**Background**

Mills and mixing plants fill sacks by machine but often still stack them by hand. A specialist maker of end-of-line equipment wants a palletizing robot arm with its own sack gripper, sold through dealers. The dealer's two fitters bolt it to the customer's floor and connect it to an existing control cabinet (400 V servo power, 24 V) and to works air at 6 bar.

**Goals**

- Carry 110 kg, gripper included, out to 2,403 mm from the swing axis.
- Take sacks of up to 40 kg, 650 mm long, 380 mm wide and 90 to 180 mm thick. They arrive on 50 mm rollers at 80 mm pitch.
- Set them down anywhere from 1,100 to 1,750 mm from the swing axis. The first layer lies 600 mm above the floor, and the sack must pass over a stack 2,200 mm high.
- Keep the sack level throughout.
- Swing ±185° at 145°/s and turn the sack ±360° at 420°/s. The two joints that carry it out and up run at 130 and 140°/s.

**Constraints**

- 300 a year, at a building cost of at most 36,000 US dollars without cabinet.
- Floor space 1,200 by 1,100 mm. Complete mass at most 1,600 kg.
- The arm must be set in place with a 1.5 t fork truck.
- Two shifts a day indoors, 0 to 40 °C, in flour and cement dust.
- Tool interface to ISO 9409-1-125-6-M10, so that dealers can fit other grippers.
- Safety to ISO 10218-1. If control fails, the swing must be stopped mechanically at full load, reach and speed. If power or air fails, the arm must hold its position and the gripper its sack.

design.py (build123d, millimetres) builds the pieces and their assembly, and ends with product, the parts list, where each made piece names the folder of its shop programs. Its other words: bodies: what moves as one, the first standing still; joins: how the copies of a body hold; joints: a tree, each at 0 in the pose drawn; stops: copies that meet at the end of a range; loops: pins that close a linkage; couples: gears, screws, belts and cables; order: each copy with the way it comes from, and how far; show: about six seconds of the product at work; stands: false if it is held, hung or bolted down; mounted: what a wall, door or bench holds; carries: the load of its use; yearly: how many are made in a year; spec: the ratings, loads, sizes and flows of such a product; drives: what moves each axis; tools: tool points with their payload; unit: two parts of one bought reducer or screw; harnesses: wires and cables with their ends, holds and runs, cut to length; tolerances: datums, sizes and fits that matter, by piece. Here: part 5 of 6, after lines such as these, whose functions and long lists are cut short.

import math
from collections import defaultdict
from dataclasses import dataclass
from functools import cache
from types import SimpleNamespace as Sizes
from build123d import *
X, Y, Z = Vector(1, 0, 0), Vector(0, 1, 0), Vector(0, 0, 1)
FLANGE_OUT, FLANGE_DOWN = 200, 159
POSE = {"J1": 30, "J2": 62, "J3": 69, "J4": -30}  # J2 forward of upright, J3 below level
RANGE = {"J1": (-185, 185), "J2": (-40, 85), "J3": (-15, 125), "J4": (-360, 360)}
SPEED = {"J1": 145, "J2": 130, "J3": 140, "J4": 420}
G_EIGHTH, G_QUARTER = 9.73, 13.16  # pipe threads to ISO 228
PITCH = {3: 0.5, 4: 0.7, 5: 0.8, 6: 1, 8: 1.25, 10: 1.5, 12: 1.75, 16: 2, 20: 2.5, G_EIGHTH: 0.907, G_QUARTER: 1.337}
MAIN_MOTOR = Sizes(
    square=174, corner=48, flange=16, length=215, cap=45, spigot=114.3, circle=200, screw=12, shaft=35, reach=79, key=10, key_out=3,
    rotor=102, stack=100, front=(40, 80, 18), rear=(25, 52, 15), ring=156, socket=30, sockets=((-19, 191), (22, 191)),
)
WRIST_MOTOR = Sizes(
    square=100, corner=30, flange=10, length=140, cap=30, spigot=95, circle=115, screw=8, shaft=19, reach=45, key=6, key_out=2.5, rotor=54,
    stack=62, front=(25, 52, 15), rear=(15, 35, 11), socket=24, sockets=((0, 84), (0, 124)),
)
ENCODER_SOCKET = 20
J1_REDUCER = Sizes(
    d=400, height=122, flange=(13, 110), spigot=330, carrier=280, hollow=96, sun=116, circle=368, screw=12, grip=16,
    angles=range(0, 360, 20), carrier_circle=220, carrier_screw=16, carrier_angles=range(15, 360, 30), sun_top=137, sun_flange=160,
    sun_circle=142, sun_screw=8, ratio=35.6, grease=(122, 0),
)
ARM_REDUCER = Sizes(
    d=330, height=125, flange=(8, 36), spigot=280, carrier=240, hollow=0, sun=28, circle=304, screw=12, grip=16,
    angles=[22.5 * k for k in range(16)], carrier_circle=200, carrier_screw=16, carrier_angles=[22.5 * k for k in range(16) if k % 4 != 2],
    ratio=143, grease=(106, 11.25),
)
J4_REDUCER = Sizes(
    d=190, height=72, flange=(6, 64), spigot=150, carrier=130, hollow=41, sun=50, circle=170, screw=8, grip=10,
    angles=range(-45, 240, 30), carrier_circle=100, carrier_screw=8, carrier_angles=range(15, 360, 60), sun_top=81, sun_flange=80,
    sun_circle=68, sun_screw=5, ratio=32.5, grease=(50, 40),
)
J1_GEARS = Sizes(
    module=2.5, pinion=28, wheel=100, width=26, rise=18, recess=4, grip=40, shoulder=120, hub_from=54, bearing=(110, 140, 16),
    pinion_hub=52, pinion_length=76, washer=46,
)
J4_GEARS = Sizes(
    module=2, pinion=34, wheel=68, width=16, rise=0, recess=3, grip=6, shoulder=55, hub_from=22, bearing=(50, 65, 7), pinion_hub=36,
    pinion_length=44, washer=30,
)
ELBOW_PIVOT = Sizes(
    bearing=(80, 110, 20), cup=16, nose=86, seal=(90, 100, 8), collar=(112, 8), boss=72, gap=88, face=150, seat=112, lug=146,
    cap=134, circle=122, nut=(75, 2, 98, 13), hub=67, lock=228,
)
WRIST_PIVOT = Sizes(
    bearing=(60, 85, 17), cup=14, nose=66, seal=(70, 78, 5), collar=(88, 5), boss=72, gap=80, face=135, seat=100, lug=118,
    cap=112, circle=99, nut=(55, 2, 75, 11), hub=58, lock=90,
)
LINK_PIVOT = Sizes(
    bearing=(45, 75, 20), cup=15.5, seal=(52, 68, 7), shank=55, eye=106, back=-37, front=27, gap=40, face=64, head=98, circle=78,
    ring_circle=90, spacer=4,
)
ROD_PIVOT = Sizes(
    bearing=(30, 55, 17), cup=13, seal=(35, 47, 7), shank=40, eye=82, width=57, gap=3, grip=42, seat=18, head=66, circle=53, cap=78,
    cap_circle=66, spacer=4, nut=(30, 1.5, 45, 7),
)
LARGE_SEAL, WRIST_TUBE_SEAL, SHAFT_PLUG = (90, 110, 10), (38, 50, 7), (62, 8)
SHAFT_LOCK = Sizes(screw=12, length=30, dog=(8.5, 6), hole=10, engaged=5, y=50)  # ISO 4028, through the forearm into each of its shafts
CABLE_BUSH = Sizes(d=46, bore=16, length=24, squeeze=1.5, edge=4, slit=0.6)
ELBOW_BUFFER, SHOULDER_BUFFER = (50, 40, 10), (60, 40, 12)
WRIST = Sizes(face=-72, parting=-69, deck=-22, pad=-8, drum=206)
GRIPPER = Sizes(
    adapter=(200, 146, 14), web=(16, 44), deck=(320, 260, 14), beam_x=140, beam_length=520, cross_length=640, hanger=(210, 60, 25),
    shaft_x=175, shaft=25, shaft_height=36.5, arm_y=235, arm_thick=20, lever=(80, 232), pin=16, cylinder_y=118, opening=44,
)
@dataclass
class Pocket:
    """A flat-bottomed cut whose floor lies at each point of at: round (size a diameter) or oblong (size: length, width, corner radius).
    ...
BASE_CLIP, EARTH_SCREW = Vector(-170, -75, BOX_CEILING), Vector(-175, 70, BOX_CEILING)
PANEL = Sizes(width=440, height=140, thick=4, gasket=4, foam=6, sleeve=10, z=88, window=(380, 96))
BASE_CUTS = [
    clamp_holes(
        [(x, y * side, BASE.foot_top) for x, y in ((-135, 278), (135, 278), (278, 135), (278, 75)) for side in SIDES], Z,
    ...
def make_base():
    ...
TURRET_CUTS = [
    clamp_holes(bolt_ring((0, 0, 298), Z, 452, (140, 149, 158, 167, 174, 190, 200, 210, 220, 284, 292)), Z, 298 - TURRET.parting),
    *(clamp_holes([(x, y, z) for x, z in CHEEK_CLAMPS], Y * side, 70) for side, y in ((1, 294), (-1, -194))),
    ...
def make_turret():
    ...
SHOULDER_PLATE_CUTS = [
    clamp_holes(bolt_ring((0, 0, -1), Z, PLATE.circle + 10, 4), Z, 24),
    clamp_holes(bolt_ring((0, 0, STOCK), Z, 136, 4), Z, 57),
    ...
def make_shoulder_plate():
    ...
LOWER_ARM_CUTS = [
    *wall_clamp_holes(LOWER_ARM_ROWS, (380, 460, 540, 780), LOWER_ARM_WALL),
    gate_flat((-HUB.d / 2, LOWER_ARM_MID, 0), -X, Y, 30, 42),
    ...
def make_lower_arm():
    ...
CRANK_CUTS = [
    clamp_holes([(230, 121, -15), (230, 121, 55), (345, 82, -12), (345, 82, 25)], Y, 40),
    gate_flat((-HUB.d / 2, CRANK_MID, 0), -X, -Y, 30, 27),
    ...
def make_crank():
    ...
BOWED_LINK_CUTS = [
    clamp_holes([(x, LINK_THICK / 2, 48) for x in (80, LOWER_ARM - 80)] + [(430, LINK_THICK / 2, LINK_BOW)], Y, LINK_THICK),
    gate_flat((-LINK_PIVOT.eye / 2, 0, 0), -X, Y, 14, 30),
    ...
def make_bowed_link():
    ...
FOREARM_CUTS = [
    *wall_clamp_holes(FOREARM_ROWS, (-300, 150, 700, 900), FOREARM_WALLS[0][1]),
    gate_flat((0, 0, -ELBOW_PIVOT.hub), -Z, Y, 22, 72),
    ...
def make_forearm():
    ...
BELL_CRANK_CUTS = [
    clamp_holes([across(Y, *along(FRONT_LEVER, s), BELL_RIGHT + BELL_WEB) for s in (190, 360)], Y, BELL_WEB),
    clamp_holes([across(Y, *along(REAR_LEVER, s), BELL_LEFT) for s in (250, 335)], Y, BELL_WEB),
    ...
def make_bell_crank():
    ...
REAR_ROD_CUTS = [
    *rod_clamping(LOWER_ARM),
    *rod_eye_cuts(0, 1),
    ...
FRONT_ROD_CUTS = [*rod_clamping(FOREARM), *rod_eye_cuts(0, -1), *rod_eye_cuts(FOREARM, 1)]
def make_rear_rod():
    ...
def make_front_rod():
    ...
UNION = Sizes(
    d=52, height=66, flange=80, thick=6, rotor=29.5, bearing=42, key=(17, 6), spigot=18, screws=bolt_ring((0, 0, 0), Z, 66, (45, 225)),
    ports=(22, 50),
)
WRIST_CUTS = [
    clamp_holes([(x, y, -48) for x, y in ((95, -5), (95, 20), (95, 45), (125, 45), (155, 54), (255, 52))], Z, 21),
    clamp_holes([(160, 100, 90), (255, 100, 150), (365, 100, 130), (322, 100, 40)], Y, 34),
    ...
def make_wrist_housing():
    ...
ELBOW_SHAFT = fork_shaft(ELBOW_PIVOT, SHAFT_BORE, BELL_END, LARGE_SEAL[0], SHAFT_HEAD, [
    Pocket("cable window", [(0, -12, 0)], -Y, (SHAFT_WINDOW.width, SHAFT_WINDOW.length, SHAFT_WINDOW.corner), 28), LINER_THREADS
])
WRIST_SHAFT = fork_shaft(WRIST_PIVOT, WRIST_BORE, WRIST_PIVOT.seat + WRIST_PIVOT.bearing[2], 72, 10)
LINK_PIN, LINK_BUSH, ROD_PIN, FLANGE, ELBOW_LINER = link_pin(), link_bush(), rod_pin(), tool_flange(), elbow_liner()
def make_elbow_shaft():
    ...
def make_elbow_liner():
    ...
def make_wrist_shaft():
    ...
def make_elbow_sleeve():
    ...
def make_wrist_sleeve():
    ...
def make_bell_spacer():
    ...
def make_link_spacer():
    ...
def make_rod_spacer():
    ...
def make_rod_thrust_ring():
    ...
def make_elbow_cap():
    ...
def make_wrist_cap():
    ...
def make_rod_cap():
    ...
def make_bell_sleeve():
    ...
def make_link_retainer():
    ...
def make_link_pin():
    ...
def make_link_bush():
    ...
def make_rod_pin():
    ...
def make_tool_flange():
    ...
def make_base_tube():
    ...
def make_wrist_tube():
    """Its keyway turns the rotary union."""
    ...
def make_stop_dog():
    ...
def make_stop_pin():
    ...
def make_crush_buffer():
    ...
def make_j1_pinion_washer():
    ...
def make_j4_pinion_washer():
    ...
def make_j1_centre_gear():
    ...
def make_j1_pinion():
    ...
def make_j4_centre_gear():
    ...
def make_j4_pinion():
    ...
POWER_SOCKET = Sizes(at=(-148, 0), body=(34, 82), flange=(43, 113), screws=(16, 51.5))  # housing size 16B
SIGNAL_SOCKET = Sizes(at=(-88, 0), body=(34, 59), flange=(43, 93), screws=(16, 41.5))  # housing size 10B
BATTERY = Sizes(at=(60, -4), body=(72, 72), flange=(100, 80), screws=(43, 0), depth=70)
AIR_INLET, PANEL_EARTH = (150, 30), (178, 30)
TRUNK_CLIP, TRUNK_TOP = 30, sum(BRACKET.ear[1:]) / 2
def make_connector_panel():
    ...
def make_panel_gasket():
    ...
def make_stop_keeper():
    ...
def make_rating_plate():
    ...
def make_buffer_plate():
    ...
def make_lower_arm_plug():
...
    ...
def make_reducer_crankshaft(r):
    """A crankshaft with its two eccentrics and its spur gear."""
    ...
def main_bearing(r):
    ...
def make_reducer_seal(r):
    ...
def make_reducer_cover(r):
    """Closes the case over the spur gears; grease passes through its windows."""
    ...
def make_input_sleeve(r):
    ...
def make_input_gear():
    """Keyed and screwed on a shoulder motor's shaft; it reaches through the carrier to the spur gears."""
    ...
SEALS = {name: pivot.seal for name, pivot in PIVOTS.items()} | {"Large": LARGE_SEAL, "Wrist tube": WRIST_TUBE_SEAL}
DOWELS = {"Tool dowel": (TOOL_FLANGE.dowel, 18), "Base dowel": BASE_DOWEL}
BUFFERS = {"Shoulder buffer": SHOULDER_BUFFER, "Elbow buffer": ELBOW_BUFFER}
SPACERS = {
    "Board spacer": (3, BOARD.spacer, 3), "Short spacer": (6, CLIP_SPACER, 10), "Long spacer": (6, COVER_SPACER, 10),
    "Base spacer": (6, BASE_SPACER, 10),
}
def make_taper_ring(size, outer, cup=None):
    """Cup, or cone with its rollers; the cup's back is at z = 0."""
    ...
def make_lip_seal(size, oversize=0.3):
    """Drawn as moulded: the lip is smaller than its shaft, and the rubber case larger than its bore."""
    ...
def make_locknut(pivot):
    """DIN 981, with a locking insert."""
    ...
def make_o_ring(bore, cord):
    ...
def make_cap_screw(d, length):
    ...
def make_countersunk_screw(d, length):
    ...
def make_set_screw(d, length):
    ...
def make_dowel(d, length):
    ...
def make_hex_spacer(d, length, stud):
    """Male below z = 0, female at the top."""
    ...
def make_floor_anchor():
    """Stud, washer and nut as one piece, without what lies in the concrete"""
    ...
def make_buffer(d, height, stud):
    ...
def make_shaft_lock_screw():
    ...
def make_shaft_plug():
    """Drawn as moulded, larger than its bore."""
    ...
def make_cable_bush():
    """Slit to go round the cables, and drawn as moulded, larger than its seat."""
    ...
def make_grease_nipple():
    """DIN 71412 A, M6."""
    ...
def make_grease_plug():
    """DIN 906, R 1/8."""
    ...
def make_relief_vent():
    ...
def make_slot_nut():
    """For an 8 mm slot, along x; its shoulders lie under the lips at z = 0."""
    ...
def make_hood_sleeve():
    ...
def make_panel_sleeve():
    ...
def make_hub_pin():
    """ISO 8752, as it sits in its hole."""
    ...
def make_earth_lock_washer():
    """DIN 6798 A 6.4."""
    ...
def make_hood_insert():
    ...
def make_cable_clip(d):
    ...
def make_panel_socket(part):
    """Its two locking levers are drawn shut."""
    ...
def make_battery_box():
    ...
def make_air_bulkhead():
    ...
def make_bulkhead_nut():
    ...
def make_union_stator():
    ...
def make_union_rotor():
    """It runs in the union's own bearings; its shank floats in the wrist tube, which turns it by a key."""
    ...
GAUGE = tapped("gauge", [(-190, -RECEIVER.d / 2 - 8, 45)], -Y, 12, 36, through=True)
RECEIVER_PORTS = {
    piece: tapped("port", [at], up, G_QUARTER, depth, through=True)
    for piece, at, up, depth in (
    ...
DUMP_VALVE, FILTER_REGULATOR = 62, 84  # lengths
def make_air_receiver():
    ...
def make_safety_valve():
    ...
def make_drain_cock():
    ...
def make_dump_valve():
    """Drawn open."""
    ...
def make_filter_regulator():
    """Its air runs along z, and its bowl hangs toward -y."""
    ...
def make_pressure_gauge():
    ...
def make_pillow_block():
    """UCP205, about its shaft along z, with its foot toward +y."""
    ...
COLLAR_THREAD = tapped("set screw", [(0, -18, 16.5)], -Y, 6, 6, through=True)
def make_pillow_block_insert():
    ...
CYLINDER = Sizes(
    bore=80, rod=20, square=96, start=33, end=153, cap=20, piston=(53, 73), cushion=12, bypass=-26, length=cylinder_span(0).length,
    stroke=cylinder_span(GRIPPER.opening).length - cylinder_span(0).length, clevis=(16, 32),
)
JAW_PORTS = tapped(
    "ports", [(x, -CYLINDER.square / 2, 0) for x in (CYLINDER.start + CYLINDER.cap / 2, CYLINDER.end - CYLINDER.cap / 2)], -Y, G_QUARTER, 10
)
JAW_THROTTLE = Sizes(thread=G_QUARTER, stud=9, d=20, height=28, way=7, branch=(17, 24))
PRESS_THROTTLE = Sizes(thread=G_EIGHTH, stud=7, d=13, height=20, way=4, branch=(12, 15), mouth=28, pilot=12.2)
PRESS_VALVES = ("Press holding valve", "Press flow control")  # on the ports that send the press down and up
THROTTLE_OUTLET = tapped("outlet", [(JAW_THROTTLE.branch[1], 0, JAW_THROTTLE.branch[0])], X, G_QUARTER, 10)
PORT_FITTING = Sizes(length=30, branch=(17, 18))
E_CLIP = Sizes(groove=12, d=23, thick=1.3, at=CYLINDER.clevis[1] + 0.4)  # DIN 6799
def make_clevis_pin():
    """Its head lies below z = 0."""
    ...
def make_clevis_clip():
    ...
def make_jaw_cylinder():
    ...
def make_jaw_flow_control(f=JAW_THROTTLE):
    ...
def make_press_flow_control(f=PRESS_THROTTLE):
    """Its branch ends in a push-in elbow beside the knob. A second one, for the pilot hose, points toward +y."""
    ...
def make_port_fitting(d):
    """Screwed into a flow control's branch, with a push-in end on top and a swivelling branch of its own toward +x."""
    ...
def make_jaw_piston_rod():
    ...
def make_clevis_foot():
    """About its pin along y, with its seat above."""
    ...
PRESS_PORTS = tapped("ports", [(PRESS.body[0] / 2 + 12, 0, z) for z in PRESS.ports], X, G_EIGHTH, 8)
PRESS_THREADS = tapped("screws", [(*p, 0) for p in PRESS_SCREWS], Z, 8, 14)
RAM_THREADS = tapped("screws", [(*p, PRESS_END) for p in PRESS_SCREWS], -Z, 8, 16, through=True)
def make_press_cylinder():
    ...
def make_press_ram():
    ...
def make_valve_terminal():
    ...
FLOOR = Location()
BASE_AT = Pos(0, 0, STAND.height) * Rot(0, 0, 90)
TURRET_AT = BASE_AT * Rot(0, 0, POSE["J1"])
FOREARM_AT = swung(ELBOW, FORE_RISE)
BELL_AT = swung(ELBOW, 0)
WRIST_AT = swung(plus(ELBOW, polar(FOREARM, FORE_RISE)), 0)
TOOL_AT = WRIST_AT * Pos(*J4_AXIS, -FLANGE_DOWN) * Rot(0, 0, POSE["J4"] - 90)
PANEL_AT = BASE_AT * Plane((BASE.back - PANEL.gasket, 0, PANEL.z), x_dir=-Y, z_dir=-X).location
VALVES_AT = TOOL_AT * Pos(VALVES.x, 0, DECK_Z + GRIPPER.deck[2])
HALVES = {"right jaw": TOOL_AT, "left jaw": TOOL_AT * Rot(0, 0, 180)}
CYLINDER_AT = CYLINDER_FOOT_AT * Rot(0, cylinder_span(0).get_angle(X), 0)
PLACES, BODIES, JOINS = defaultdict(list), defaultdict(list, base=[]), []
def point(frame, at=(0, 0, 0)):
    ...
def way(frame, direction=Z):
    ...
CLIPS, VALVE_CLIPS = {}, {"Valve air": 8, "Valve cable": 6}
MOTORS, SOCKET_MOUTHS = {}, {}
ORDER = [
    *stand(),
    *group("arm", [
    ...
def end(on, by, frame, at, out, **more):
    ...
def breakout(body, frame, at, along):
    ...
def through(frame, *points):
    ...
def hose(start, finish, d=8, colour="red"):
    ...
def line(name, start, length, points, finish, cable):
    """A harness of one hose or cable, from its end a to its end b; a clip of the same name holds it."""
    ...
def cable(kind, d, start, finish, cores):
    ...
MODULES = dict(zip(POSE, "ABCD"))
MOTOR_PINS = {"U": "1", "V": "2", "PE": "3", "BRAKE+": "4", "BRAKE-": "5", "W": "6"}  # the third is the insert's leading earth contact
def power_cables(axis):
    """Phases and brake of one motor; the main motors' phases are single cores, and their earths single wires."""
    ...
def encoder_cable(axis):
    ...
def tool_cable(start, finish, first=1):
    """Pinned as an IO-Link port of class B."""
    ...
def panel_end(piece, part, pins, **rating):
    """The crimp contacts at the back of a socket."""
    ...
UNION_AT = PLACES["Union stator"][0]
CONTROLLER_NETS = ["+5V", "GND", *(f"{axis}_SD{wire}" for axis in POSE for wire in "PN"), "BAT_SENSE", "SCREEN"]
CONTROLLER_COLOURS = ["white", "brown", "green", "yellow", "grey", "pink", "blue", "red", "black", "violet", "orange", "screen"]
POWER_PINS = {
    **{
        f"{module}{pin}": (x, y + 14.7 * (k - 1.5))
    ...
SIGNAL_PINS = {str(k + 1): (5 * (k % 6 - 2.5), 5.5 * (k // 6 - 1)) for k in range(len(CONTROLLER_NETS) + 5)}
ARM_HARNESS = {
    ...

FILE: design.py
    "ends": {
        "power": panel_end("Power socket", POWER_SOCKET, POWER_PINS, amps=40, mm2=6),
        "signal": panel_end("Signal socket", SIGNAL_SOCKET, SIGNAL_PINS),
        "earth": end("Base-1", "ring M6", BASE_AT, EARTH_SCREW, -Y, row=way(BASE_AT, -Z)),
        "air": end("Air bulkhead-1", "fitting", PANEL_AT, (*AIR_INLET, PANEL.thick - 22), -Z),
        "controller": {"board": "Encoder board-1", "ref": "J6"},
        **{f"{axis} input": {"board": "Encoder board-1", "ref": f"J{k + 2}", "keyed": "numbered sleeve"} for k, axis in enumerate(POSE)},
        **{f"{axis} power": {**SOCKET_MOUTHS[axis, "power"], "by": "M17 6" if axis == "J4" else "M23 6"} for axis in POSE},
        **{f"{axis} encoder": {**SOCKET_MOUTHS[axis, "encoder"], "by": "M12 8"} for axis in POSE},
        **{
            name: end("Union stator-1", by, UNION_AT, (UNION.d / 2 + 12, 0, z), X)
            for name, by, z in zip(("tool air", "tool"), ("fitting", "M12 5"), UNION.ports)
        },
    },
    "holds": {
        **{name: hold for name, hold in CLIPS.items() if name not in VALVE_CLIPS},
        "board": breakout("base", BASE_AT, (-225, 23, 95), X),
        "right fork": breakout("turret", TURRET_AT, (48, -200, 470), -Y - Z * 0.8),
        "left fork": breakout("turret", TURRET_AT, (12, 215, 420), Y + Z * 0.2),
        "wrist fork": breakout("wrist", WRIST_AT, (290, -215, -12), X + Y * 0.2 + Z * 0.2),
    },
    "runs": [
        # The slack in the base lets the panel be drawn 200 mm out and turned over.
        {"via": ["power", 450, *through(BASE_AT, (-230, 150, 80), (-215, 70, 60), (-290, 0, 48), (-250, -65, 45)), "base"], "cover": "ties"},
        ["power", 400, *through(BASE_AT, (-200, 170, 120), (-110, 90, 115), (-125, 5, 122)), "earth"],
        ["signal", 420, *through(BASE_AT, (-200, 100, 105), (-170, 50, 70), (-265, -30, 65)), "base"],
        ["air", 430, *through(BASE_AT, (-180, -160, 110), (-185, -125, 70), (-275, -110, 50)), "base"],
        ["signal", 175, *through(BASE_AT, (-290, 45, 88)), "controller"],
        {"via": ["board", 380, *through(BASE_AT, (-145, 0, 100), (-200, -35, 105), (-270, -70, 80)), "base"], "cover": "ties"},
        *([f"{axis} input", length, "board"] for axis, length in zip(POSE, (135, 135, 140, 140))),
        {"via": ["base", 740, *through(BASE_AT, (-70, -20, 45), (0, 0, 150), (0, 0, 400)), "trunk"], "cover": "orange braid"},
        {"via": ["trunk", 405, *through(TURRET_AT, (5, -45, 690), (35, -105, 665), (52, -135, 580)), "right fork"], "cover": "ties"},
        {"via": ["right fork", 240, *through(TURRET_AT, (-25, -285, 425)), "J1 power"], "cover": "braid"},
        ["right fork", 185, *through(TURRET_AT, (5, -255, 450)), "J1 encoder"],
        ["right fork", 80, "right cheek"],
        {"via": ["right cheek", 170, "J2 power"], "cover": "braid"},
        ["right cheek", 235, "J2 encoder"],
        {"via": ["trunk", 245, *through(TURRET_AT, (-52, -18, 690)), "branch"], "cover": "ties"},
        {"via": ["branch", 350, *through(TURRET_AT, (-85, -15, 450), (-50, 35, 420), (-10, 90, 414)), "deck"], "cover": "ties"},
        ["deck", 66, "left fork"],
        {"via": ["left fork", 390, *through(TURRET_AT, (90, 335, 390)), "J3 power"], "cover": "braid"},
        ["left fork", 380, *through(TURRET_AT, (90, 345, 400)), "J3 encoder"],
        {
            "via": [
                "left fork",
                265,
                *through(TURRET_AT, (-30, 318, 465)),
                "cheek",
                505,
                "rod foot",
                612,
                "rod head",
                475,
                "hood",
                355,
                *through(BELL_AT, (-15, 280, 10)),
                *through(FOREARM_AT, (0, 200, 0)),
                "elbow",
                391,
                *through(FOREARM_AT, (14, 4, 16), (48, 0, 56), (120, 0, 118), (210, -4, 144)),
                "inner",
                298,
                *through(FOREARM_AT, (440, -4, 108)),
                "outlet",
                168,
                "forearm",
            ],
            "cover": "grey sleeve",
        },
        {"via": ["forearm", 600, *through(WRIST_AT, (-10, -225, 50)), "wrist", 120, "wrist fork"], "cover": "spiral"},
        *(["wrist fork", length, name] for name, length in (("J4 power", 140), ("J4 encoder", 170), ("tool air", 200), ("tool", 205))),
    ],
    "wires": [
        ["PE", "power.PE", "earth.1", "4 mm2 green-yellow"],
        *(["PE", f"power.PE{MODULES[axis]}", f"{axis} power.{MOTOR_PINS['PE']}", "4 mm2 green-yellow PTFE flex"] for axis in ("J1", "J2", "J3")),
    ],
    "cables": [
        *(lead for axis in POSE for lead in power_cables(axis)),
        cable("12x0.14 screened cable, twisted pairs", 6.8, "signal", "controller", [
            [net, str(pin), str(pin), colour, 0.4 if pin < 3 else 0]
            for pin, (net, colour) in enumerate(zip(CONTROLLER_NETS, CONTROLLER_COLOURS), 1)
        ]),
        *map(encoder_cable, POSE),
        tool_cable("signal", "tool", len(CONTROLLER_NETS) + 1),
        hose("air", "tool air"),
    ],
}
BATTERY_LEAD = {
    "name": "Battery",
    "after": "Encoder board-1",
    "ends": {
        "box": end("Battery box-1", "lead", PANEL_AT, (BATTERY.at[0] - BATTERY.body[0] / 2, 22, -58), -X, row=way(PANEL_AT, Y)),
        "board": {"board": "Encoder board-1", "ref": "BT1"},
    },
    "runs": [{"via": ["box", 95, "board"], "cover": "twisted"}],
    "wires": [["BAT", "box.1", "board.1", "AWG24 red", 0.1], ["GND", "box.2", "board.2", "AWG24 black", 0.1]],
}


def valve_end(at, out, by="fitting"):
    return end("Valve terminal-1", by, VALVES_AT, at, out)


def gripper_lines():
    width, length, _ = VALVES.size
    switch = {"kind": "sensor cable 4x0.14", "d": 3.5, "from": "a", "to": "b", "amps": 0.1}
    under = WRIST.pad - UNION.spigot + FLANGE_DOWN
    lines = [
        line(
            name, end("Union rotor-1", "lead", TOOL_AT, (0, 6 * side, under), -Z), 270,
            [*through(TOOL_AT, (0, 6 * side, 5), (8, 45 * side, -42)), "clip", cut],
            valve_end((-14, side * length / 2, 17), Y * side, plug), cable,
        )
        for name, side, cut, plug, cable in (
            ("Valve air", -1, 180, "fitting", hose("a", "b", colour="black")), ("Valve cable", 1, 165, "M8 5", tool_cable("a", "b"))
        )
    ]
    for k, (name, half) in enumerate(HALVES.items()):
        side, barrel = 2 * k - 1, half * CYLINDER_AT
        height, reach = PORT_FITTING.branch
        pilot = [end(f"{piece}-{k + 1}", "fitting", PLACES[piece][k], (reach, 0, height), X) for piece in ("Port tee", "Load-holding valve")]
        lines.append(line(f"{name.capitalize()} pilot", pilot[0], 65, [], pilot[1], hose("a", "b", 4, "black")))
        for job, piece, port, cuts in (("open", "Port tee", 3, (325, 195)), ("shut", "Load-holding valve", 19, (265, 300))):
            fitting = PLACES[piece][k]
            lines.append(
                line(
                    f"{name.capitalize()} {job}", valve_end((port, side * length / 2, 17), Y * side), cuts[k],
                    [],
                    end(f"{piece}-{k + 1}", "fitting", fitting, Z * PORT_FITTING.length, Z), hose("a", "b", colour="black"),
                )
            )
        lines.append(
            line(
                f"{name.capitalize()} switches", valve_end((width / 2, side * 60, 17), X, "M8 4"), 425,
                through(TOOL_AT, (205, side * 110, -40), (130, side * 150, -22), (20, side * 140, -70)),
                end(f"Jaw cylinder-{k + 1}", "lead", barrel, (100, 0, CYLINDER.square / 2 - 2), Z), switch,
            )
        )
    mouth = Vector(PRESS_THROTTLE.branch[1], 0, PRESS_THROTTLE.mouth)
    for piece, (job, y, cut) in zip(PRESS_VALVES, (("down", -mouth.X, 275), ("up", mouth.X, 305))):
        lines.append(
            line(
                f"Press {job}", valve_end((width / 2, y, 17), X), cut, through(TOOL_AT, (205, y, -110), (150, y, -170)),
                end(f"{piece}-1", "fitting", PLACES[piece][0], mouth, Z), hose("a", "b", 6, "black"),
            )
        )
    pilot = [
        end(f"{piece}-1", "fitting", PLACES[piece][0], (0, PRESS_THROTTLE.pilot, PRESS_THROTTLE.branch[0]), Y) for piece in PRESS_VALVES
    ]
    lines.append(line("Press pilot", pilot[0], 41, [], pilot[1], hose("a", "b", 4, "black")))
    return lines


HARNESSES = [
    ARM_HARNESS,
    BATTERY_LEAD,
    line(
        "Supply air", end("Dump valve-1", "fitting", PLACES["Dump valve"][0], Z * DUMP_VALVE, Z), 645,
        through(FLOOR, (70, -330, 1340), (110, -480, 1470)), end("Air bulkhead-1", "fitting", PANEL_AT, (*AIR_INLET, PANEL.thick + 22), Z),
        hose("a", "b"),
    ),
    *gripper_lines(),
]


def placed(name, piece):
    return [place * piece for place in PLACES[name]]


if __name__ == "__main__":
    assembly = Compound(children=[
        *placed("Stand foot", make_stand_foot()),  # Stand foot
        *placed("Stand leg", make_stand_leg()),  # Stand leg
        *placed("Stand gusset", make_stand_gusset()),  # Stand gusset
        *placed("Long rail", make_long_rail()),  # Long rail
        *placed("Short rail", make_short_rail()),  # Short rail
        *placed("Receiver bearer", make_receiver_bearer()),  # Receiver bearer
        *placed("Stand top", make_stand_top()),  # Stand top
        *placed("Floor anchor", make_floor_anchor()),  # Floor anchor
        *placed("Air receiver", make_air_receiver()),  # Air receiver
        *placed("Pressure gauge", make_pressure_gauge()),  # Pressure gauge
        *placed("Dump valve", make_dump_valve()),  # Dump valve
        *placed("Safety valve", make_safety_valve()),  # Safety valve
        *placed("Drain cock", make_drain_cock()),  # Drain cock
        *placed("Filter regulator", make_filter_regulator()),  # Filter regulator
        *placed("Cap screw M8x16", make_cap_screw(8, 16)),  # Cap screw M8x16
        *placed("Turret", make_turret()),  # Turret
        *placed("J1 reducer input sleeve", make_input_sleeve(J1_REDUCER)),  # J1 reducer input sleeve
        *placed("J1 reducer case", make_reducer_case(J1_REDUCER)),  # J1 reducer case
        *placed("J1 reducer carrier", make_reducer_carrier(J1_REDUCER)),  # J1 reducer carrier
        *placed("J1 reducer seal", make_reducer_seal(J1_REDUCER)),  # J1 reducer seal
        *placed("J1 reducer disc", make_cycloid_disc(J1_REDUCER)),  # J1 reducer disc
        *placed("J1 reducer crankshaft", make_reducer_crankshaft(J1_REDUCER)),  # J1 reducer crankshaft
        *placed("J1 reducer bearing inner ring", make_taper_ring(main_bearing(J1_REDUCER), outer=False)),  # J1 reducer bearing inner ring
        *placed("J1 reducer bearing outer ring", make_taper_ring(main_bearing(J1_REDUCER), outer=True)),  # J1 reducer bearing outer ring
        *placed("J1 centre gear", make_j1_centre_gear()),  # J1 centre gear
        *placed("Cap screw M8x50", make_cap_screw(8, 50)),  # Cap screw M8x50
        *placed("J1 gear bearing inner ring", make_ball_ring(J1_GEARS.bearing, outer=False)),  # J1 gear bearing inner ring
        *placed("J1 gear bearing outer ring", make_ball_ring(J1_GEARS.bearing, outer=True)),  # J1 gear bearing outer ring
        *placed("Cap screw M12x35", make_cap_screw(12, 35)),  # Cap screw M12x35
        *placed("Stop pin", make_stop_pin()),  # Stop pin
        *placed("Base", make_base()),  # Base
        *placed("Crush buffer", make_crush_buffer()),  # Crush buffer
        *placed("Fork pocket", make_fork_pocket()),  # Fork pocket
        *placed("Fork pocket plate", make_fork_pocket_plate()),  # Fork pocket plate
        *placed("Cap screw M16x40", make_cap_screw(16, 40)),  # Cap screw M16x40
        *placed("Base cover", make_base_cover()),  # Base cover
        *placed("Base dowel", make_dowel(*DOWELS["Base dowel"])),  # Base dowel
        *placed("Base spacer", make_hex_spacer(*SPACERS["Base spacer"])),  # Base spacer
        *placed("Cable clip 30", make_cable_clip(TRUNK_CLIP)),  # Cable clip 30
        *placed("Stop dog", make_stop_dog()),  # Stop dog
        *placed("Stop keeper", make_stop_keeper()),  # Stop keeper
        *placed("Rating plate", make_rating_plate()),  # Rating plate
        *placed("Buffer plate", make_buffer_plate()),  # Buffer plate
        *placed("Countersunk screw M10x35", make_countersunk_screw(10, 35)),  # Countersunk screw M10x35
        *placed("Cap screw M8x25", make_cap_screw(8, 25)),  # Cap screw M8x25
        *placed("Cap screw M16x50", make_cap_screw(16, 50)),  # Cap screw M16x50
        *placed("Base tube", make_base_tube()),  # Base tube
        *placed("Cap screw M6x16", make_cap_screw(6, 16)),  # Cap screw M6x16

        *placed("Long spacer", make_hex_spacer(*SPACERS["Long spacer"])),  # Long spacer
        *placed("Earth lock washer", make_earth_lock_washer()),  # Earth lock washer
        *placed("Cap screw M6x10", make_cap_screw(6, 10)),  # Cap screw M6x10
        *placed("Large seal", make_lip_seal(SEALS["Large"])),  # Large seal
        *placed("Cap screw M20x60", make_cap_screw(20, 60)),  # Cap screw M20x60
        *placed("Grease nipple", make_grease_nipple()),  # Grease nipple
        *placed("Grease plug", make_grease_plug()),  # Grease plug
        *placed("Relief vent", make_relief_vent()),  # Relief vent
        *placed("Shoulder buffer", make_buffer(*SHOULDER_BUFFER)),  # Shoulder buffer
        *placed("Elbow buffer", make_buffer(*ELBOW_BUFFER)),  # Elbow buffer
        *placed("Cable bracket", make_cable_bracket()),  # Cable bracket
        *placed("Cable clip 20", make_cable_clip(20)),  # Cable clip 20
        *placed("Motor O-ring", make_o_ring(MAIN_MOTOR.ring, 3)),  # Motor O-ring
        *placed("Main motor frame", make_motor_frame(MAIN_MOTOR)),  # Main motor frame
        *placed("Main motor stator", make_motor_stator(MAIN_MOTOR)),  # Main motor stator
        *placed("Main motor brake", make_motor_brake(MAIN_MOTOR)),  # Main motor brake
        *placed("Main motor encoder", make_motor_encoder(MAIN_MOTOR)),  # Main motor encoder
        *placed("Main motor cap", make_motor_cap(MAIN_MOTOR)),  # Main motor cap
        *placed("Main motor rotor", make_motor_rotor(MAIN_MOTOR)),  # Main motor rotor
        *placed("Main motor seal", make_motor_seal(MAIN_MOTOR)),  # Main motor seal
        *placed("Main motor front bearing inner ring", make_ball_ring(MAIN_MOTOR.front, outer=False)),  # Main motor front bearing inner ring
        *placed("Main motor front bearing outer ring", make_ball_ring(MAIN_MOTOR.front, outer=True)),  # Main motor front bearing outer ring
        *placed("Main motor rear bearing inner ring", make_ball_ring(MAIN_MOTOR.rear, outer=False)),  # Main motor rear bearing inner ring
        *placed("Main motor rear bearing outer ring", make_ball_ring(MAIN_MOTOR.rear, outer=True)),  # Main motor rear bearing outer ring
        *placed("Main motor power socket", make_angle_socket(MAIN_MOTOR.socket)),  # Main motor power socket
        *placed("Main motor encoder socket", make_angle_socket(ENCODER_SOCKET)),  # Main motor encoder socket
        *placed("J1 pinion", make_j1_pinion()),  # J1 pinion
        *placed("J1 pinion washer", make_j1_pinion_washer()),  # J1 pinion washer
        *placed("Countersunk screw M8x20", make_countersunk_screw(8, 20)),  # Countersunk screw M8x20
        *placed("Set screw M6x10", make_set_screw(6, 10)),  # Set screw M6x10
        *placed("Lower arm", make_lower_arm()),  # Lower arm
        *placed("Arm reducer cover", make_reducer_cover(ARM_REDUCER)),  # Arm reducer cover
        *placed("Arm reducer case", make_reducer_case(ARM_REDUCER)),  # Arm reducer case
        *placed("Arm reducer carrier", make_reducer_carrier(ARM_REDUCER)),  # Arm reducer carrier
        *placed("Arm reducer seal", make_reducer_seal(ARM_REDUCER)),  # Arm reducer seal
        *placed("Arm reducer disc", make_cycloid_disc(ARM_REDUCER)),  # Arm reducer disc
        *placed("Arm reducer crankshaft", make_reducer_crankshaft(ARM_REDUCER)),  # Arm reducer crankshaft
        *placed("Arm reducer bearing inner ring", make_taper_ring(main_bearing(ARM_REDUCER), outer=False)),  # Arm reducer bearing inner ring
        *placed("Arm reducer bearing outer ring", make_taper_ring(main_bearing(ARM_REDUCER), outer=True)),  # Arm reducer bearing outer ring
        *placed("Shoulder plate", make_shoulder_plate()),  # Shoulder plate
        *placed("Arm reducer input gear", make_input_gear()),  # Arm reducer input gear
        *placed("Cap screw M8x110", make_cap_screw(8, 110)),  # Cap screw M8x110
        *placed("Crank", make_crank()),  # Crank
        *placed("Forearm", make_forearm()),  # Forearm
        *placed("Elbow seal", make_lip_seal(SEALS["Elbow"])),  # Elbow seal
        *placed("Elbow sleeve", make_elbow_sleeve()),  # Elbow sleeve
        *placed("Elbow bearing inner ring", make_taper_ring(ELBOW_PIVOT.bearing, outer=False)),  # Elbow bearing inner ring
        *placed("Elbow bearing outer ring", make_taper_ring(ELBOW_PIVOT.bearing, outer=True, cup=ELBOW_PIVOT.cup)),  # Elbow bearing outer ring
        *placed("Bell crank", make_bell_crank()),  # Bell crank
        *placed("Bell spacer", make_bell_spacer()),  # Bell spacer
        *placed("Bell sleeve", make_bell_sleeve()),  # Bell sleeve
        *placed("Countersunk screw M5x20", make_countersunk_screw(5, 20)),  # Countersunk screw M5x20
        *placed("Elbow shaft", make_elbow_shaft()),  # Elbow shaft
        *placed("Shaft lock screw", make_shaft_lock_screw()),  # Shaft lock screw
        *placed("Shaft plug", make_shaft_plug()),  # Shaft plug
        *placed("Elbow locknut", make_locknut(ELBOW_PIVOT)),  # Elbow locknut
        *placed("Elbow cap", make_elbow_cap()),  # Elbow cap
        *placed("Bowed link", make_bowed_link()),  # Bowed link
        *placed("Link seal", make_lip_seal(SEALS["Link"])),  # Link seal
        *placed("Link bearing inner ring", make_taper_ring(LINK_PIVOT.bearing, outer=False)),  # Link bearing inner ring
        *placed("Link bearing outer ring", make_taper_ring(LINK_PIVOT.bearing, outer=True, cup=LINK_PIVOT.cup)),  # Link bearing outer ring
        *placed("Link spacer", make_link_spacer()),  # Link spacer
        *placed("Link retainer", make_link_retainer()),  # Link retainer
        *placed("Link pin", make_link_pin()),  # Link pin
        *placed("Link bush", make_link_bush()),  # Link bush
        *placed("Wrist housing", make_wrist_housing()),  # Wrist housing
        *placed("J4 reducer input sleeve", make_input_sleeve(J4_REDUCER)),  # J4 reducer input sleeve
        *placed("J4 reducer case", make_reducer_case(J4_REDUCER)),  # J4 reducer case
        *placed("J4 reducer carrier", make_reducer_carrier(J4_REDUCER)),  # J4 reducer carrier
        *placed("J4 reducer seal", make_reducer_seal(J4_REDUCER)),  # J4 reducer seal
        *placed("J4 reducer disc", make_cycloid_disc(J4_REDUCER)),  # J4 reducer disc
        *placed("J4 reducer crankshaft", make_reducer_crankshaft(J4_REDUCER)),  # J4 reducer crankshaft
        *placed("J4 reducer bearing inner ring", make_taper_ring(main_bearing(J4_REDUCER), outer=False)),  # J4 reducer bearing inner ring
        *placed("J4 reducer bearing outer ring", make_taper_ring(main_bearing(J4_REDUCER), outer=True)),  # J4 reducer bearing outer ring
        *placed("J4 centre gear", make_j4_centre_gear()),  # J4 centre gear
        *placed("Cap screw M5x12", make_cap_screw(5, 12)),  # Cap screw M5x12
        *placed("J4 gear bearing inner ring", make_ball_ring(J4_GEARS.bearing, outer=False)),  # J4 gear bearing inner ring
        *placed("J4 gear bearing outer ring", make_ball_ring(J4_GEARS.bearing, outer=True)),  # J4 gear bearing outer ring
        *placed("Wrist tube", make_wrist_tube()),  # Wrist tube
        *placed("Tool flange", make_tool_flange()),  # Tool flange
        *placed("Wrist tube seal", make_lip_seal(SEALS["Wrist tube"])),  # Wrist tube seal
        *placed("Wrist motor frame", make_motor_frame(WRIST_MOTOR)),  # Wrist motor frame
        *placed("Wrist motor stator", make_motor_stator(WRIST_MOTOR)),  # Wrist motor stator
        *placed("Wrist motor brake", make_motor_brake(WRIST_MOTOR)),  # Wrist motor brake
        *placed("Wrist motor encoder", make_motor_encoder(WRIST_MOTOR)),  # Wrist motor encoder
        *placed("Wrist motor cap", make_motor_cap(WRIST_MOTOR)),  # Wrist motor cap
        *placed("Wrist motor rotor", make_motor_rotor(WRIST_MOTOR)),  # Wrist motor rotor
        *placed("Wrist motor seal", make_motor_seal(WRIST_MOTOR)),  # Wrist motor seal
        *placed("Wrist motor front bearing inner ring", make_ball_ring(WRIST_MOTOR.front, outer=False)),  # Wrist motor front bearing inner ring
        *placed("Wrist motor front bearing outer ring", make_ball_ring(WRIST_MOTOR.front, outer=True)),  # Wrist motor front bearing outer ring
        *placed("Wrist motor rear bearing inner ring", make_ball_ring(WRIST_MOTOR.rear, outer=False)),  # Wrist motor rear bearing inner ring
        *placed("Wrist motor rear bearing outer ring", make_ball_ring(WRIST_MOTOR.rear, outer=True)),  # Wrist motor rear bearing outer ring
        *placed("Wrist motor power socket", make_angle_socket(WRIST_MOTOR.socket)),  # Wrist motor power socket
        *placed("Wrist motor encoder socket", make_angle_socket(ENCODER_SOCKET)),  # Wrist motor encoder socket
        *placed("J4 pinion", make_j4_pinion()),  # J4 pinion
        *placed("J4 pinion washer", make_j4_pinion_washer()),  # J4 pinion washer
        *placed("Union stator", make_union_stator()),  # Union stator
        *placed("Union rotor", make_union_rotor()),  # Union rotor
        *placed("Cap screw M5x16", make_cap_screw(5, 16)),  # Cap screw M5x16
        *placed("Wrist seal", make_lip_seal(SEALS["Wrist"])),  # Wrist seal
        *placed("Wrist sleeve", make_wrist_sleeve()),  # Wrist sleeve
        *placed("Wrist bearing inner ring", make_taper_ring(WRIST_PIVOT.bearing, outer=False)),  # Wrist bearing inner ring
        *placed("Wrist bearing outer ring", make_taper_ring(WRIST_PIVOT.bearing, outer=True, cup=WRIST_PIVOT.cup)),  # Wrist bearing outer ring
        *placed("Wrist shaft", make_wrist_shaft()),  # Wrist shaft
        *placed("Wrist locknut", make_locknut(WRIST_PIVOT)),  # Wrist locknut
        *placed("Wrist cap", make_wrist_cap()),  # Wrist cap
        *placed("Painted wrist cap", make_wrist_cap()),  # Painted wrist cap
        *placed("Rear rod", make_rear_rod()),  # Rear rod
        *placed("Rod seal", make_lip_seal(SEALS["Rod"])),  # Rod seal
        *placed("Rod bearing inner ring", make_taper_ring(ROD_PIVOT.bearing, outer=False)),  # Rod bearing inner ring
        *placed("Rod bearing outer ring", make_taper_ring(ROD_PIVOT.bearing, outer=True, cup=ROD_PIVOT.cup)),  # Rod bearing outer ring
        *placed("Rod spacer", make_rod_spacer()),  # Rod spacer
        *placed("Rod pin", make_rod_pin()),  # Rod pin
        *placed("Painted rod pin", make_rod_pin()),  # Painted rod pin
        *placed("Rod locknut", make_locknut(ROD_PIVOT)),  # Rod locknut
        *placed("Rod thrust ring", make_rod_thrust_ring()),  # Rod thrust ring
        *placed("Countersunk screw M5x25", make_countersunk_screw(5, 25)),  # Countersunk screw M5x25
        *placed("Rod cap", make_rod_cap()),  # Rod cap
        *placed("Painted rod cap", make_rod_cap()),  # Painted rod cap
        *placed("Front rod", make_front_rod()),  # Front rod
        *placed("Gripper deck", make_gripper_deck()),  # Gripper deck
        *placed("Long beam", make_long_beam()),  # Long beam
        *placed("Slot nut", make_slot_nut()),  # Slot nut
        *placed("Cross beam", make_cross_beam()),  # Cross beam
        *placed("Hanger", make_hanger()),  # Hanger
        *placed("Press cylinder", make_press_cylinder()),  # Press cylinder
        *placed("Press ram", make_press_ram()),  # Press ram
        *placed("Press holding valve", make_press_flow_control()),  # Press holding valve
        *placed("Press flow control", make_press_flow_control()),  # Press flow control
        *placed("Valve terminal", make_valve_terminal()),  # Valve terminal
        *placed("Cable clip 8", make_cable_clip(8)),  # Cable clip 8
        *placed("Cable clip 6", make_cable_clip(6)),  # Cable clip 6
        *placed("Tool dowel", make_dowel(*DOWELS["Tool dowel"])),  # Tool dowel
        *placed("Adapter plate", make_adapter_plate()),  # Adapter plate
        *placed("Cap screw M10x25", make_cap_screw(10, 25)),  # Cap screw M10x25
        *placed("Adapter web", make_adapter_web()),  # Adapter web
        *placed("Cap screw M8x70", make_cap_screw(8, 70)),  # Cap screw M8x70
        *placed("Jaw shaft", make_jaw_shaft()),  # Jaw shaft
        *placed("Jaw lever", make_jaw_lever()),  # Jaw lever
        *placed("Hub pin", make_hub_pin()),  # Hub pin
        *placed("Swing arm", make_swing_arm()),  # Swing arm
        *placed("Pillow block", make_pillow_block()),  # Pillow block
        *placed("Pillow block insert", make_pillow_block_insert()),  # Pillow block insert
        *placed("Cap screw M10x30", make_cap_screw(10, 30)),  # Cap screw M10x30
        *placed("Jaw cylinder", make_jaw_cylinder()),  # Jaw cylinder
        *placed("Jaw piston rod", make_jaw_piston_rod()),  # Jaw piston rod
        *placed("Jaw flow control", make_jaw_flow_control()),  # Jaw flow control
        *placed("Port tee", make_port_fitting(16)),  # Port tee
        *placed("Load-holding valve", make_port_fitting(18)),  # Load-holding valve
        *placed("Clevis foot", make_clevis_foot()),  # Clevis foot
        *placed("Clevis pin", make_clevis_pin()),  # Clevis pin
        *placed("Clevis clip", make_clevis_clip()),  # Clevis clip
        *placed("Press plate", make_press_plate()),  # Press plate
        *placed("Finger bar", make_finger_bar()),  # Finger bar
        *placed("Finger", make_finger()),  # Finger
        *placed("Cap screw M6x20", make_cap_screw(6, 20)),  # Cap screw M6x20
        *placed("Side plate", make_side_plate()),  # Side plate
        *placed("Short spacer", make_hex_spacer(*SPACERS["Short spacer"])),  # Short spacer
        *placed("Cable clip 15", make_cable_clip(15)),  # Cable clip 15
        *placed("Cable clip 16", make_cable_clip(16)),  # Cable clip 16
        *placed("Turret cover", make_turret_cover()),  # Turret cover
        *placed("Rod channel", make_rod_channel()),  # Rod channel
        *placed("Loop guard", make_loop_guard()),  # Loop guard
        *placed("Elbow hood", make_elbow_hood()),  # Elbow hood
        *placed("Hood insert", make_hood_insert()),  # Hood insert
        *placed("Hood sleeve", make_hood_sleeve()),  # Hood sleeve
        *placed("Elbow liner", make_elbow_liner()),  # Elbow liner
        *placed("Cable bush", make_cable_bush()),  # Cable bush
        *placed("Outlet grommet", make_outlet_grommet()),  # Outlet grommet
        *placed("Shaft grommet", make_shaft_grommet()),  # Shaft grommet
        *placed("Lower arm plug", make_lower_arm_plug()),  # Lower arm plug
        *placed("Forearm plug", make_forearm_plug()),  # Forearm plug
        *placed("Tail plug", make_tail_plug()),  # Tail plug
        *placed("Web plug", make_web_plug()),  # Web plug
        *placed("Panel gasket", make_panel_gasket()),  # Panel gasket
        *placed("Panel sleeve", make_panel_sleeve()),  # Panel sleeve
        *placed("Connector panel", make_connector_panel()),  # Connector panel
        *placed("Power socket", make_panel_socket(POWER_SOCKET)),  # Power socket
        *placed("Signal socket", make_panel_socket(SIGNAL_SOCKET)),  # Signal socket
        *placed("Battery box", make_battery_box()),  # Battery box
        *placed("Cap screw M4x10", make_cap_screw(4, 10)),  # Cap screw M4x10
        *placed("Air bulkhead", make_air_bulkhead()),  # Air bulkhead
        *placed("Bulkhead nut", make_bulkhead_nut()),  # Bulkhead nut
        *placed("Board spacer", make_hex_spacer(*SPACERS["Board spacer"])),  # Board spacer
        *placed("Encoder board", make_encoder_board()),  # Encoder board
        *placed("Cap screw M3x6", make_cap_screw(3, 6)),  # Cap screw M3x6
    ])


# ================================================================ product
YELLOW, DARK, BLUE_GREY, RED = "#f2c500 paint", "#2e3134 paint", "#46525e paint", "#b81d1d paint"
MADE = [
    ("cast iron", DARK, ["Base"]),
    ("cast iron", YELLOW, ["Shoulder plate"]),
    ("ductile iron", YELLOW, ["Turret", "Lower arm", "Crank", "Bowed link", "Bell crank", "Rear rod", "Front rod"]),
    ("aluminium A356", YELLOW, ["Forearm", "Wrist housing"]),
    ("alloy steel 42CrMo4", "blackened steel", ["Elbow shaft", "Wrist shaft", "Link pin", "Rod pin", "Stop dog", "Stop pin"]),
    ("alloy steel 42CrMo4", YELLOW, ["Painted rod pin"]),
    (
        "steel C45", "steel",
        ["Elbow sleeve", "Wrist sleeve", "Bell sleeve", "Bell spacer", "Link spacer", "Rod spacer", "Base tube", "Wrist tube", "Jaw shaft"],
    ),
    ("steel C45", "blackened steel", ["Elbow cap", "Rod cap", "Link retainer", "Wrist cap", "Tool flange"]),
    ("steel C45", "steel", ["J1 pinion washer", "J4 pinion washer", "Rod thrust ring"]),
    ("steel C45", YELLOW, ["Link bush", "Painted rod cap", "Painted wrist cap"]),
    ("alloy steel 42CrMo4", "steel", ["J1 centre gear", "J1 pinion", "J4 centre gear", "J4 pinion"]),
    ("mild steel S235", BLUE_GREY, ["Stand foot", "Stand leg", "Stand gusset", "Long rail", "Short rail", "Receiver bearer", "Stand top"]),
    ("mild steel S235", DARK, ["Connector panel"]),
    ("mild steel S235", "black paint", ["Fork pocket", "Fork pocket plate"]),
    ("structural steel S355", DARK, ["Stop keeper"]),
    ("mild steel S235", "zinc steel", ["Jaw lever", "Crush buffer", "Buffer plate"]),
    ("mild steel S235", YELLOW, ["Cable bracket"]),
    ("steel DC01", YELLOW, ["Turret cover", "Loop guard"]),
    ("steel DC01", DARK, ["Base cover"]),
    ("aluminium 6063-T6", YELLOW, ["Rod channel"]),
    ("aluminium 6063-T6", "aluminium", ["Long beam", "Cross beam"]),
    ("aluminium 6061-T6", "aluminium", ["Adapter plate", "Adapter web", "Gripper deck", "Hanger", "Finger bar"]),
    ("aluminium 6061-T6", RED, ["Swing arm"]),
    ("stainless steel 304", "stainless steel", ["Finger", "Side plate", "Press plate"]),
    ("aluminium 5052-H32", "aluminium", ["Rating plate"]),
    ("foam", "black rubber", ["Panel gasket", "Lower arm plug", "Forearm plug", "Tail plug", "Web plug"]),
    ("rubber NBR", "black rubber", ["Shaft grommet", "Outlet grommet"]),
    ("acetal (POM)", "black plastic", ["Elbow liner"]),
    ("ABS", "#f2c500 plastic", ["Elbow hood"]),
    ("FR4", "green plastic", ["Encoder board"]),
]


def bought(name, grams, finish="steel", material="steel", threads=()):
    return {"bought": name, "grams": grams, "finish": finish, "material": material, **({"threads": list(threads)} if threads else {})}


def thread(male, d, start, end, pitch=None):
    return {"male": male, "d": d, "pitch": pitch or PITCH[d], "from": point(FLOOR, start), "to": point(FLOOR, end)}


def threads_of(*cuts):
    return [thread(False, cut.d, at, Vector(at) - cut.up * cut.depth) for cut in cuts for at in cut.at]


def rings(piece, name, grams):
    return {
        f"{piece} bearing {ring} ring": bought(name, round(grams * share), material="bearing steel")
        for ring, share in (("inner", 0.65), ("outer", 0.35))
    }


def motor_pieces(size, m, name, frame, stator, rotor, brake, cap, bearings):
    part = f"{size} motor"
    return {
        f"{part} frame": bought(name, frame, "black paint", "aluminium"),
        f"{part} stator": bought(name, stator, "copper", "electrical steel"),
        f"{part} rotor": bought(name, rotor, threads=threads_of(shaft_thread(m))),
        f"{part} brake": bought(name, brake, "zinc steel"),
        f"{part} encoder": bought(name, 200, "aluminium", "aluminium"),
        f"{part} cap": bought(name, cap, "#d01818 plastic", "PBT-GF30"),
        f"{part} seal": bought(name, 8, "black rubber", "rubber FKM"),
        f"{part} power socket": bought(name, 110, "zinc steel", "zinc"),
        f"{part} encoder socket": bought(name, 50, "zinc steel", "zinc"),
        **rings(f"{part} front", name, bearings[0]),
        **rings(f"{part} rear", name, bearings[1]),
    }


def reducer_pieces(size, r, name, case, carrier, disc, crankshaft, bearings, driven):
    part = f"{size} reducer"
    return {
        f"{part} case": bought(name, case, "blackened steel"),
        f"{part} carrier": bought(name, carrier, "blackened steel", threads=threads_of(carrier_threads(r))),
        f"{part} disc": bought(name, disc),
        f"{part} crankshaft": bought(name, crankshaft),
        f"{part} seal": bought(name, r.carrier // 3, "black rubber", "rubber NBR"),
        f"{part} input {'sleeve' if r.hollow else 'gear'}": bought(name, driven, threads=threads_of(sleeve_threads(r)) if r.hollow else ()),
        **rings(part, name, bearings),
    }


SCREW_STANDARDS = {"Cap screw": "ISO4762", "Countersunk screw": "ISO10642", "Set screw": "ISO4026"}
JAW_CYLINDER = (
    "double-acting compact air cylinder, 80 mm bore, 60 mm stroke, 6 bar, with adjustable air cushions for 8 J, clevises and end switches"
)
PRESS_CYLINDER = "double-acting guided air cylinder, 32 mm bore, 150 mm stroke, 6 bar, with adjustable air cushions for 1 J"
SHOULDER_REDUCER = "cycloidal reducer 143:1, 4900 N m, 12250 N m peak, with main bearings and input gear"
ROTARY_UNION = "rotary union with slip ring: one air way 10 bar, eight circuits 24 V 2 A"
PILLOW_BLOCK = "pillow block ball bearing UCP205"
PIECES = {
    **{
        name: {"folder": name.lower().replace(" ", "_"), "material": material, "finish": finish}
        for material, finish, names in MADE
        for name in names
    },
    **{
        name: {"bought": name.replace(kind, standard), "finish": "blackened steel"}
        for name in PLACES
        for kind, standard in SCREW_STANDARDS.items()
        if name.startswith(kind)
    },
    **motor_pieces(
        "Main",
        MAIN_MOTOR,
        "AC servo motor 400 V 5.5 kW, 30 N m at stall, 85 N m peak, 4000 rpm at most, 18 A, "
        "with 40 N m brake 24 V, thermal protector and absolute encoder",
        6000,
        9200,
        7600,
        2800,
        200,
        (370, 130),
    ),
    **motor_pieces(
        "Wrist",
        WRIST_MOTOR,
        "AC servo motor 400 V 1.5 kW, 4.8 N m, 15 N m peak, 5000 rpm at most, 4 A, "
        "with 6 N m brake 24 V, thermal protector and absolute encoder",
        1600,
        1500,
        1350,
        300,
        70,
        (130, 45),
    ),
    **reducer_pieces(
        "J1", J1_REDUCER, "hollow cycloidal reducer 35.6:1, 3136 N m, 7840 N m peak, with main bearings", 43000, 22900, 4700, 930, 2000,
        2500,
    ),
    **reducer_pieces("Arm", ARM_REDUCER, SHOULDER_REDUCER, 16300, 19800, 3800, 1600, 1400, 1450),
    "Arm reducer cover": bought(SHOULDER_REDUCER, 1100),
    **reducer_pieces(
        "J4", J4_REDUCER, "hollow cycloidal reducer 32.5:1, 490 N m, 1225 N m peak, with main bearings", 5900, 3000, 530, 130, 260, 340
    ),
    **rings("J1 gear", "deep-groove ball bearing 6822", 600),
    **rings("J4 gear", "deep-groove ball bearing 6810", 52),
    **rings("Elbow", "tapered roller bearing 32916", 560),
    **rings("Wrist", "tapered roller bearing 32912", 290),
    **rings("Link", "tapered roller bearing 32009", 340),
    **rings("Rod", "tapered roller bearing 32006", 170),
    **{
        f"{name} seal": bought("radial shaft seal {} x {} x {}".format(*size), size[1] // 3, "black rubber", "rubber NBR")
        for name, size in SEALS.items()
    },
    **{
        f"{name} locknut": bought(f"self-locking bearing nut M{d}x{pitch}", grams, threads=[thread(False, d, Z * 0, Z * height, pitch)])
        for name, (d, pitch, _, height), grams in (
            ("Elbow", ELBOW_PIVOT.nut, 310), ("Wrist", WRIST_PIVOT.nut, 170), ("Rod", ROD_PIVOT.nut, 43)
        )
    },
    **{name: {"bought": f"ISO2338 {d}x{length}"} for name, (d, length) in DOWELS.items()},
    **{
        name: bought(
            f"hexagon spacer M{d}x{length}, male and female", d * d * length // 55, "zinc steel",
            threads=[thread(True, d, Z * 0, Z * -stud), thread(False, d, Z * length, Z * (length - 2.8 * d))],
        )
        for name, (d, length, stud) in SPACERS.items()
    },
    "Motor O-ring": {"bought": f"ORING {MAIN_MOTOR.ring}x3", "material": "rubber NBR"},
    "Hood insert": {"bought": "INSERT M6x12"},
    "Hood sleeve": bought("flanged compression limiter for M6", 2, "zinc steel"),
    "Panel sleeve": bought("spacer sleeve 10 x 6.6 x 4", 1.4, "zinc steel"),
    "Hub pin": bought(f"slotted spring pin ISO 8752, {HUB_PIN.d} x {HUB_PIN.length}", 14, "blackened steel", "spring steel"),
    "Clevis pin": bought(f"clevis pin {GRIPPER.pin} mm with head and groove", 70, "zinc steel"),
    "Clevis clip": {"bought": f"DIN6799 {E_CLIP.groove}"},
    "Earth lock washer": bought("serrated lock washer DIN 6798 A 6.4", 0.4, "zinc steel"),
    "Slot nut": bought("T-slot nut M8 for an 8 mm slot", 18, "zinc steel", threads=[thread(False, 8, Z * 2.5, Z * -6.7)]),
    "Grease nipple": bought("grease nipple DIN 71412 A M6", 4, "zinc steel", threads=[thread(True, 6, Z * 0, Z * -6)]),
    "Grease plug": bought("taper plug DIN 906 R 1/8", 3, "zinc steel", threads=[thread(True, G_EIGHTH, Z * 0, Z * -8)]),
    "Relief vent": bought("pressure relief vent M6, 0.07 bar", 4, "zinc steel", threads=[thread(True, 6, Z * 0, Z * -6)]),
    "Shaft lock screw": bought(
        f"dog-point set screw ISO 4028 M{SHAFT_LOCK.screw}x{SHAFT_LOCK.length}", 19, "blackened steel",
        threads=[thread(True, SHAFT_LOCK.screw, Z * 0, Z * (SHAFT_LOCK.dog[1] - SHAFT_LOCK.length))],
    ),
    "Cable bush": bought(f"slit cable grommet {CABLE_BUSH.bore} x {CABLE_BUSH.d} x {CABLE_BUSH.length}", 44, "black rubber", "rubber NBR"),
    "Shaft plug": bought("rubber-coated end cover {} x {}".format(*SHAFT_PLUG), 24, "black rubber", "rubber NBR"),
    **{
        name: bought(
            f"polyurethane stop buffer {d} x {height}, 92 Shore A, on a steel plate with M{stud} stud", d * d * height // 750, "black rubber",
            threads=[thread(True, stud, Z * 0, Z * -(stud + 1))],
        )
        for name, (d, height, stud) in BUFFERS.items()
    },
    **{
        name: bought(f"rubber-lined P-clip DIN 3016, {name.split()[-1]} mm", int(name.split()[-1]), "zinc steel")
        for name in PLACES
        if name.startswith("Cable clip")
    },
    "Power socket": bought(
        "heavy-duty panel socket 16B with earth and screen frame and four crimp modules, each 3 x 40 A and 4 x 10 A, 830 V", 380, "grey paint",
        "aluminium",
    ),
    "Signal socket": bought("heavy-duty panel socket 10B with 42-pole crimp insert, 250 V 10 A", 260, "grey paint", "aluminium"),
    "Battery box": bought("panel battery box 6 V with screw lid and four D cells", 680, "black plastic", "ABS"),
    "Air bulkhead": bought("push-in bulkhead fitting M16x1 for 8 mm hose", 45, "nickel", "brass", [thread(True, 16, Z * -3, Z * -22, 1)]),
    "Bulkhead nut": bought("bulkhead nut M16x1", 10, "nickel", "brass", [thread(False, 16, Z * 0, Z * 6, 1)]),
    "Air receiver": bought("air receiver 15 l, 11 bar", 10900, "#e8500f paint", threads=threads_of(GAUGE, *RECEIVER_PORTS.values())),
    **{
        piece: bought(name, grams, finish, material, [thread(True, d, Z * 0, Z * -stud)])
        for piece, name, grams, finish, material, d, stud in (
            ("Safety valve", "safety valve G1/4, 10 bar", 70, "brass", "brass", G_QUARTER, 9),
            ("Drain cock", "drain cock G1/4", 55, "nickel", "brass", G_QUARTER, 9),
            ("Dump valve", "lockable 3/2 shut-off and exhaust valve G1/4 for 8 mm hose", 190, "nickel", "brass", G_QUARTER, 9),
            ("Filter regulator", "filter regulator G1/4, 0.5 to 10 bar, with non-return valve", 360, "grey paint", "aluminium", G_QUARTER, 9),
            ("Port tee", "push-in run tee G1/4 for 8 and 4 mm hose", 40, "nickel", "brass", G_QUARTER, 9),
            ("Load-holding valve", "pilot-operated check valve G1/4 for 8 mm hose, with hand release", 55, "nickel", "brass", G_QUARTER, 9),
            (
                "Press flow control", "one-way flow control valve G1/8, meter-out, with swivelling outlets for 6 and 4 mm hose", 35,
                "nickel", "brass", G_EIGHTH, 7,
            ),
            (
                "Press holding valve",
                "one-way flow control valve G1/8, meter-out, with pilot-operated check valve and hand release, for 6 and 4 mm hose", 45,
                "nickel", "brass", G_EIGHTH, 7,
            ),
        )
    },
    "Jaw flow control": bought(
        "one-way flow control valve G1/4, meter-out, 450 l/min", 70, "nickel", "brass",
        [thread(True, G_QUARTER, Z * 0, Z * -JAW_THROTTLE.stud), *threads_of(THROTTLE_OUTLET)],
    ),
    "Pressure gauge": bought("pressure gauge 0 to 10 bar, back connection", 130, "white paint", threads=[thread(True, 12, Z * 0, Z * -10)]),
    "Floor anchor": bought("bonded floor anchor M20 with nut and washer", 190, "zinc steel"),
    "Union stator": bought(ROTARY_UNION, 320, "black paint", "aluminium"),
    "Union rotor": bought(ROTARY_UNION, 180),
    "Valve terminal": bought(
        "IO-Link valve terminal with three bistable 5/2 solenoid valves 24 V 1 W and a pressure switch", 880, "#d8dadc plastic", "aluminium"
    ),
    "Jaw cylinder": bought(JAW_CYLINDER, 1750, "aluminium", "aluminium", threads_of(JAW_PORTS)),
    "Jaw piston rod": bought(JAW_CYLINDER, 1100, "chrome"),
    "Clevis foot": bought("clevis foot for a 16 mm pin", 160, "aluminium", "aluminium"),
    "Press cylinder": bought(PRESS_CYLINDER, 2200, "aluminium", "aluminium", threads_of(PRESS_THREADS, PRESS_PORTS)),
    "Press ram": bought(PRESS_CYLINDER, 1700, "chrome", threads=threads_of(RAM_THREADS)),
    "Pillow block": bought(PILLOW_BLOCK, 620, RED, "cast iron"),
    "Pillow block insert": bought(PILLOW_BLOCK, 180, threads=threads_of(COLLAR_THREAD)),
}
for name, t in (("Elbow shaft", ELBOW_SHAFT.thread), ("Wrist shaft", WRIST_SHAFT.thread), ("Rod pin", ROD_PIN.thread)):
    PIECES[name]["threads"] = [thread(True, t.d, Z * t.tip, Z * t.end, t.pitch)]


def hinge(name, on, moves, frame, at=(0, 0, 0), axis=Y, **more):
    limits = {"range": [limit - POSE[name] for limit in RANGE[name]]} if name in RANGE else {}
    return {"name": name, "type": "hinge", "on": on, "moves": moves, "at": point(frame, at), "axis": way(frame, axis), **limits, **more}


def slide(name, on, moves, frame, axis, **more):
    return {"name": name, "type": "slide", "on": on, "moves": moves, "at": point(frame), "axis": way(frame, axis), **more}


def loop(first, second, frame, length):
    return {"between": [first, second], "at": point(frame, X * length), "axis": way(frame, Y)}


def drive(axis, rated, peak):
    return {
        "joint": axis,
        "by": [MOTORS[axis]["stator"], MOTORS[axis]["rotor"]],
        "rated": rated,
        "peak": peak,
        "speed": SPEED[axis],
        "brake": True,
    }


def move(seconds, jaws=None, press=None, **axes):
    values = {axis: angle - POSE[axis] for axis, angle in axes.items()}
    return {
        "move": values | ({name: jaws for name in HALVES} if jaws is not None else {}) | ({"press": press} if press is not None else {}),
        "seconds": seconds,
    }


def seats(cuts, position):
    """Pilots and the seats of bearings and seals are held to H7, and in line."""
    return {"general": "ISO 2768-mK", "features": [
        {"at": point(FLOOR, Vector(at) + cut.up * cut.depth / 2), "d": cut.size, "size": "H7", "position": position}
        for cut in cuts if isinstance(cut, Pocket) and cut.fit and not cut.note.endswith("in line") for at in cut.at
    ]}


CASTINGS = {
    "Base": BASE_CUTS, "Turret": TURRET_CUTS, "Shoulder plate": SHOULDER_PLATE_CUTS, "Lower arm": LOWER_ARM_CUTS, "Crank": CRANK_CUTS,
    "Bowed link": BOWED_LINK_CUTS, "Forearm": FOREARM_CUTS, "Bell crank": BELL_CRANK_CUTS, "Rear rod": REAR_ROD_CUTS,
    "Front rod": FRONT_ROD_CUTS, "Wrist housing": WRIST_CUTS,
}
# The zones grow with a casting's length; they tilt the elbow's bearings by about 2 minutes at most.
SEAT_POSITIONS = defaultdict(lambda: 0.1, {"Shoulder plate": 0.04, "Bell crank": 0.08, "Lower arm": 0.14, "Forearm": 0.14})
AIR_IN, AIR_OUT = point(PLACES["Filter regulator"][0], Z * (FILTER_REGULATOR - 5)), point(PLACES["Dump valve"][0], Z * (DUMP_VALVE - 5))
JAWS = [(k + 1, name, half) for k, (name, half) in enumerate(HALVES.items())]
product = {
    "name": "Four-axis palletizing robot with sack gripper",
    "yearly": 300,
    "pieces": PIECES,
    "bodies": dict(BODIES),
    "joins": JOINS,
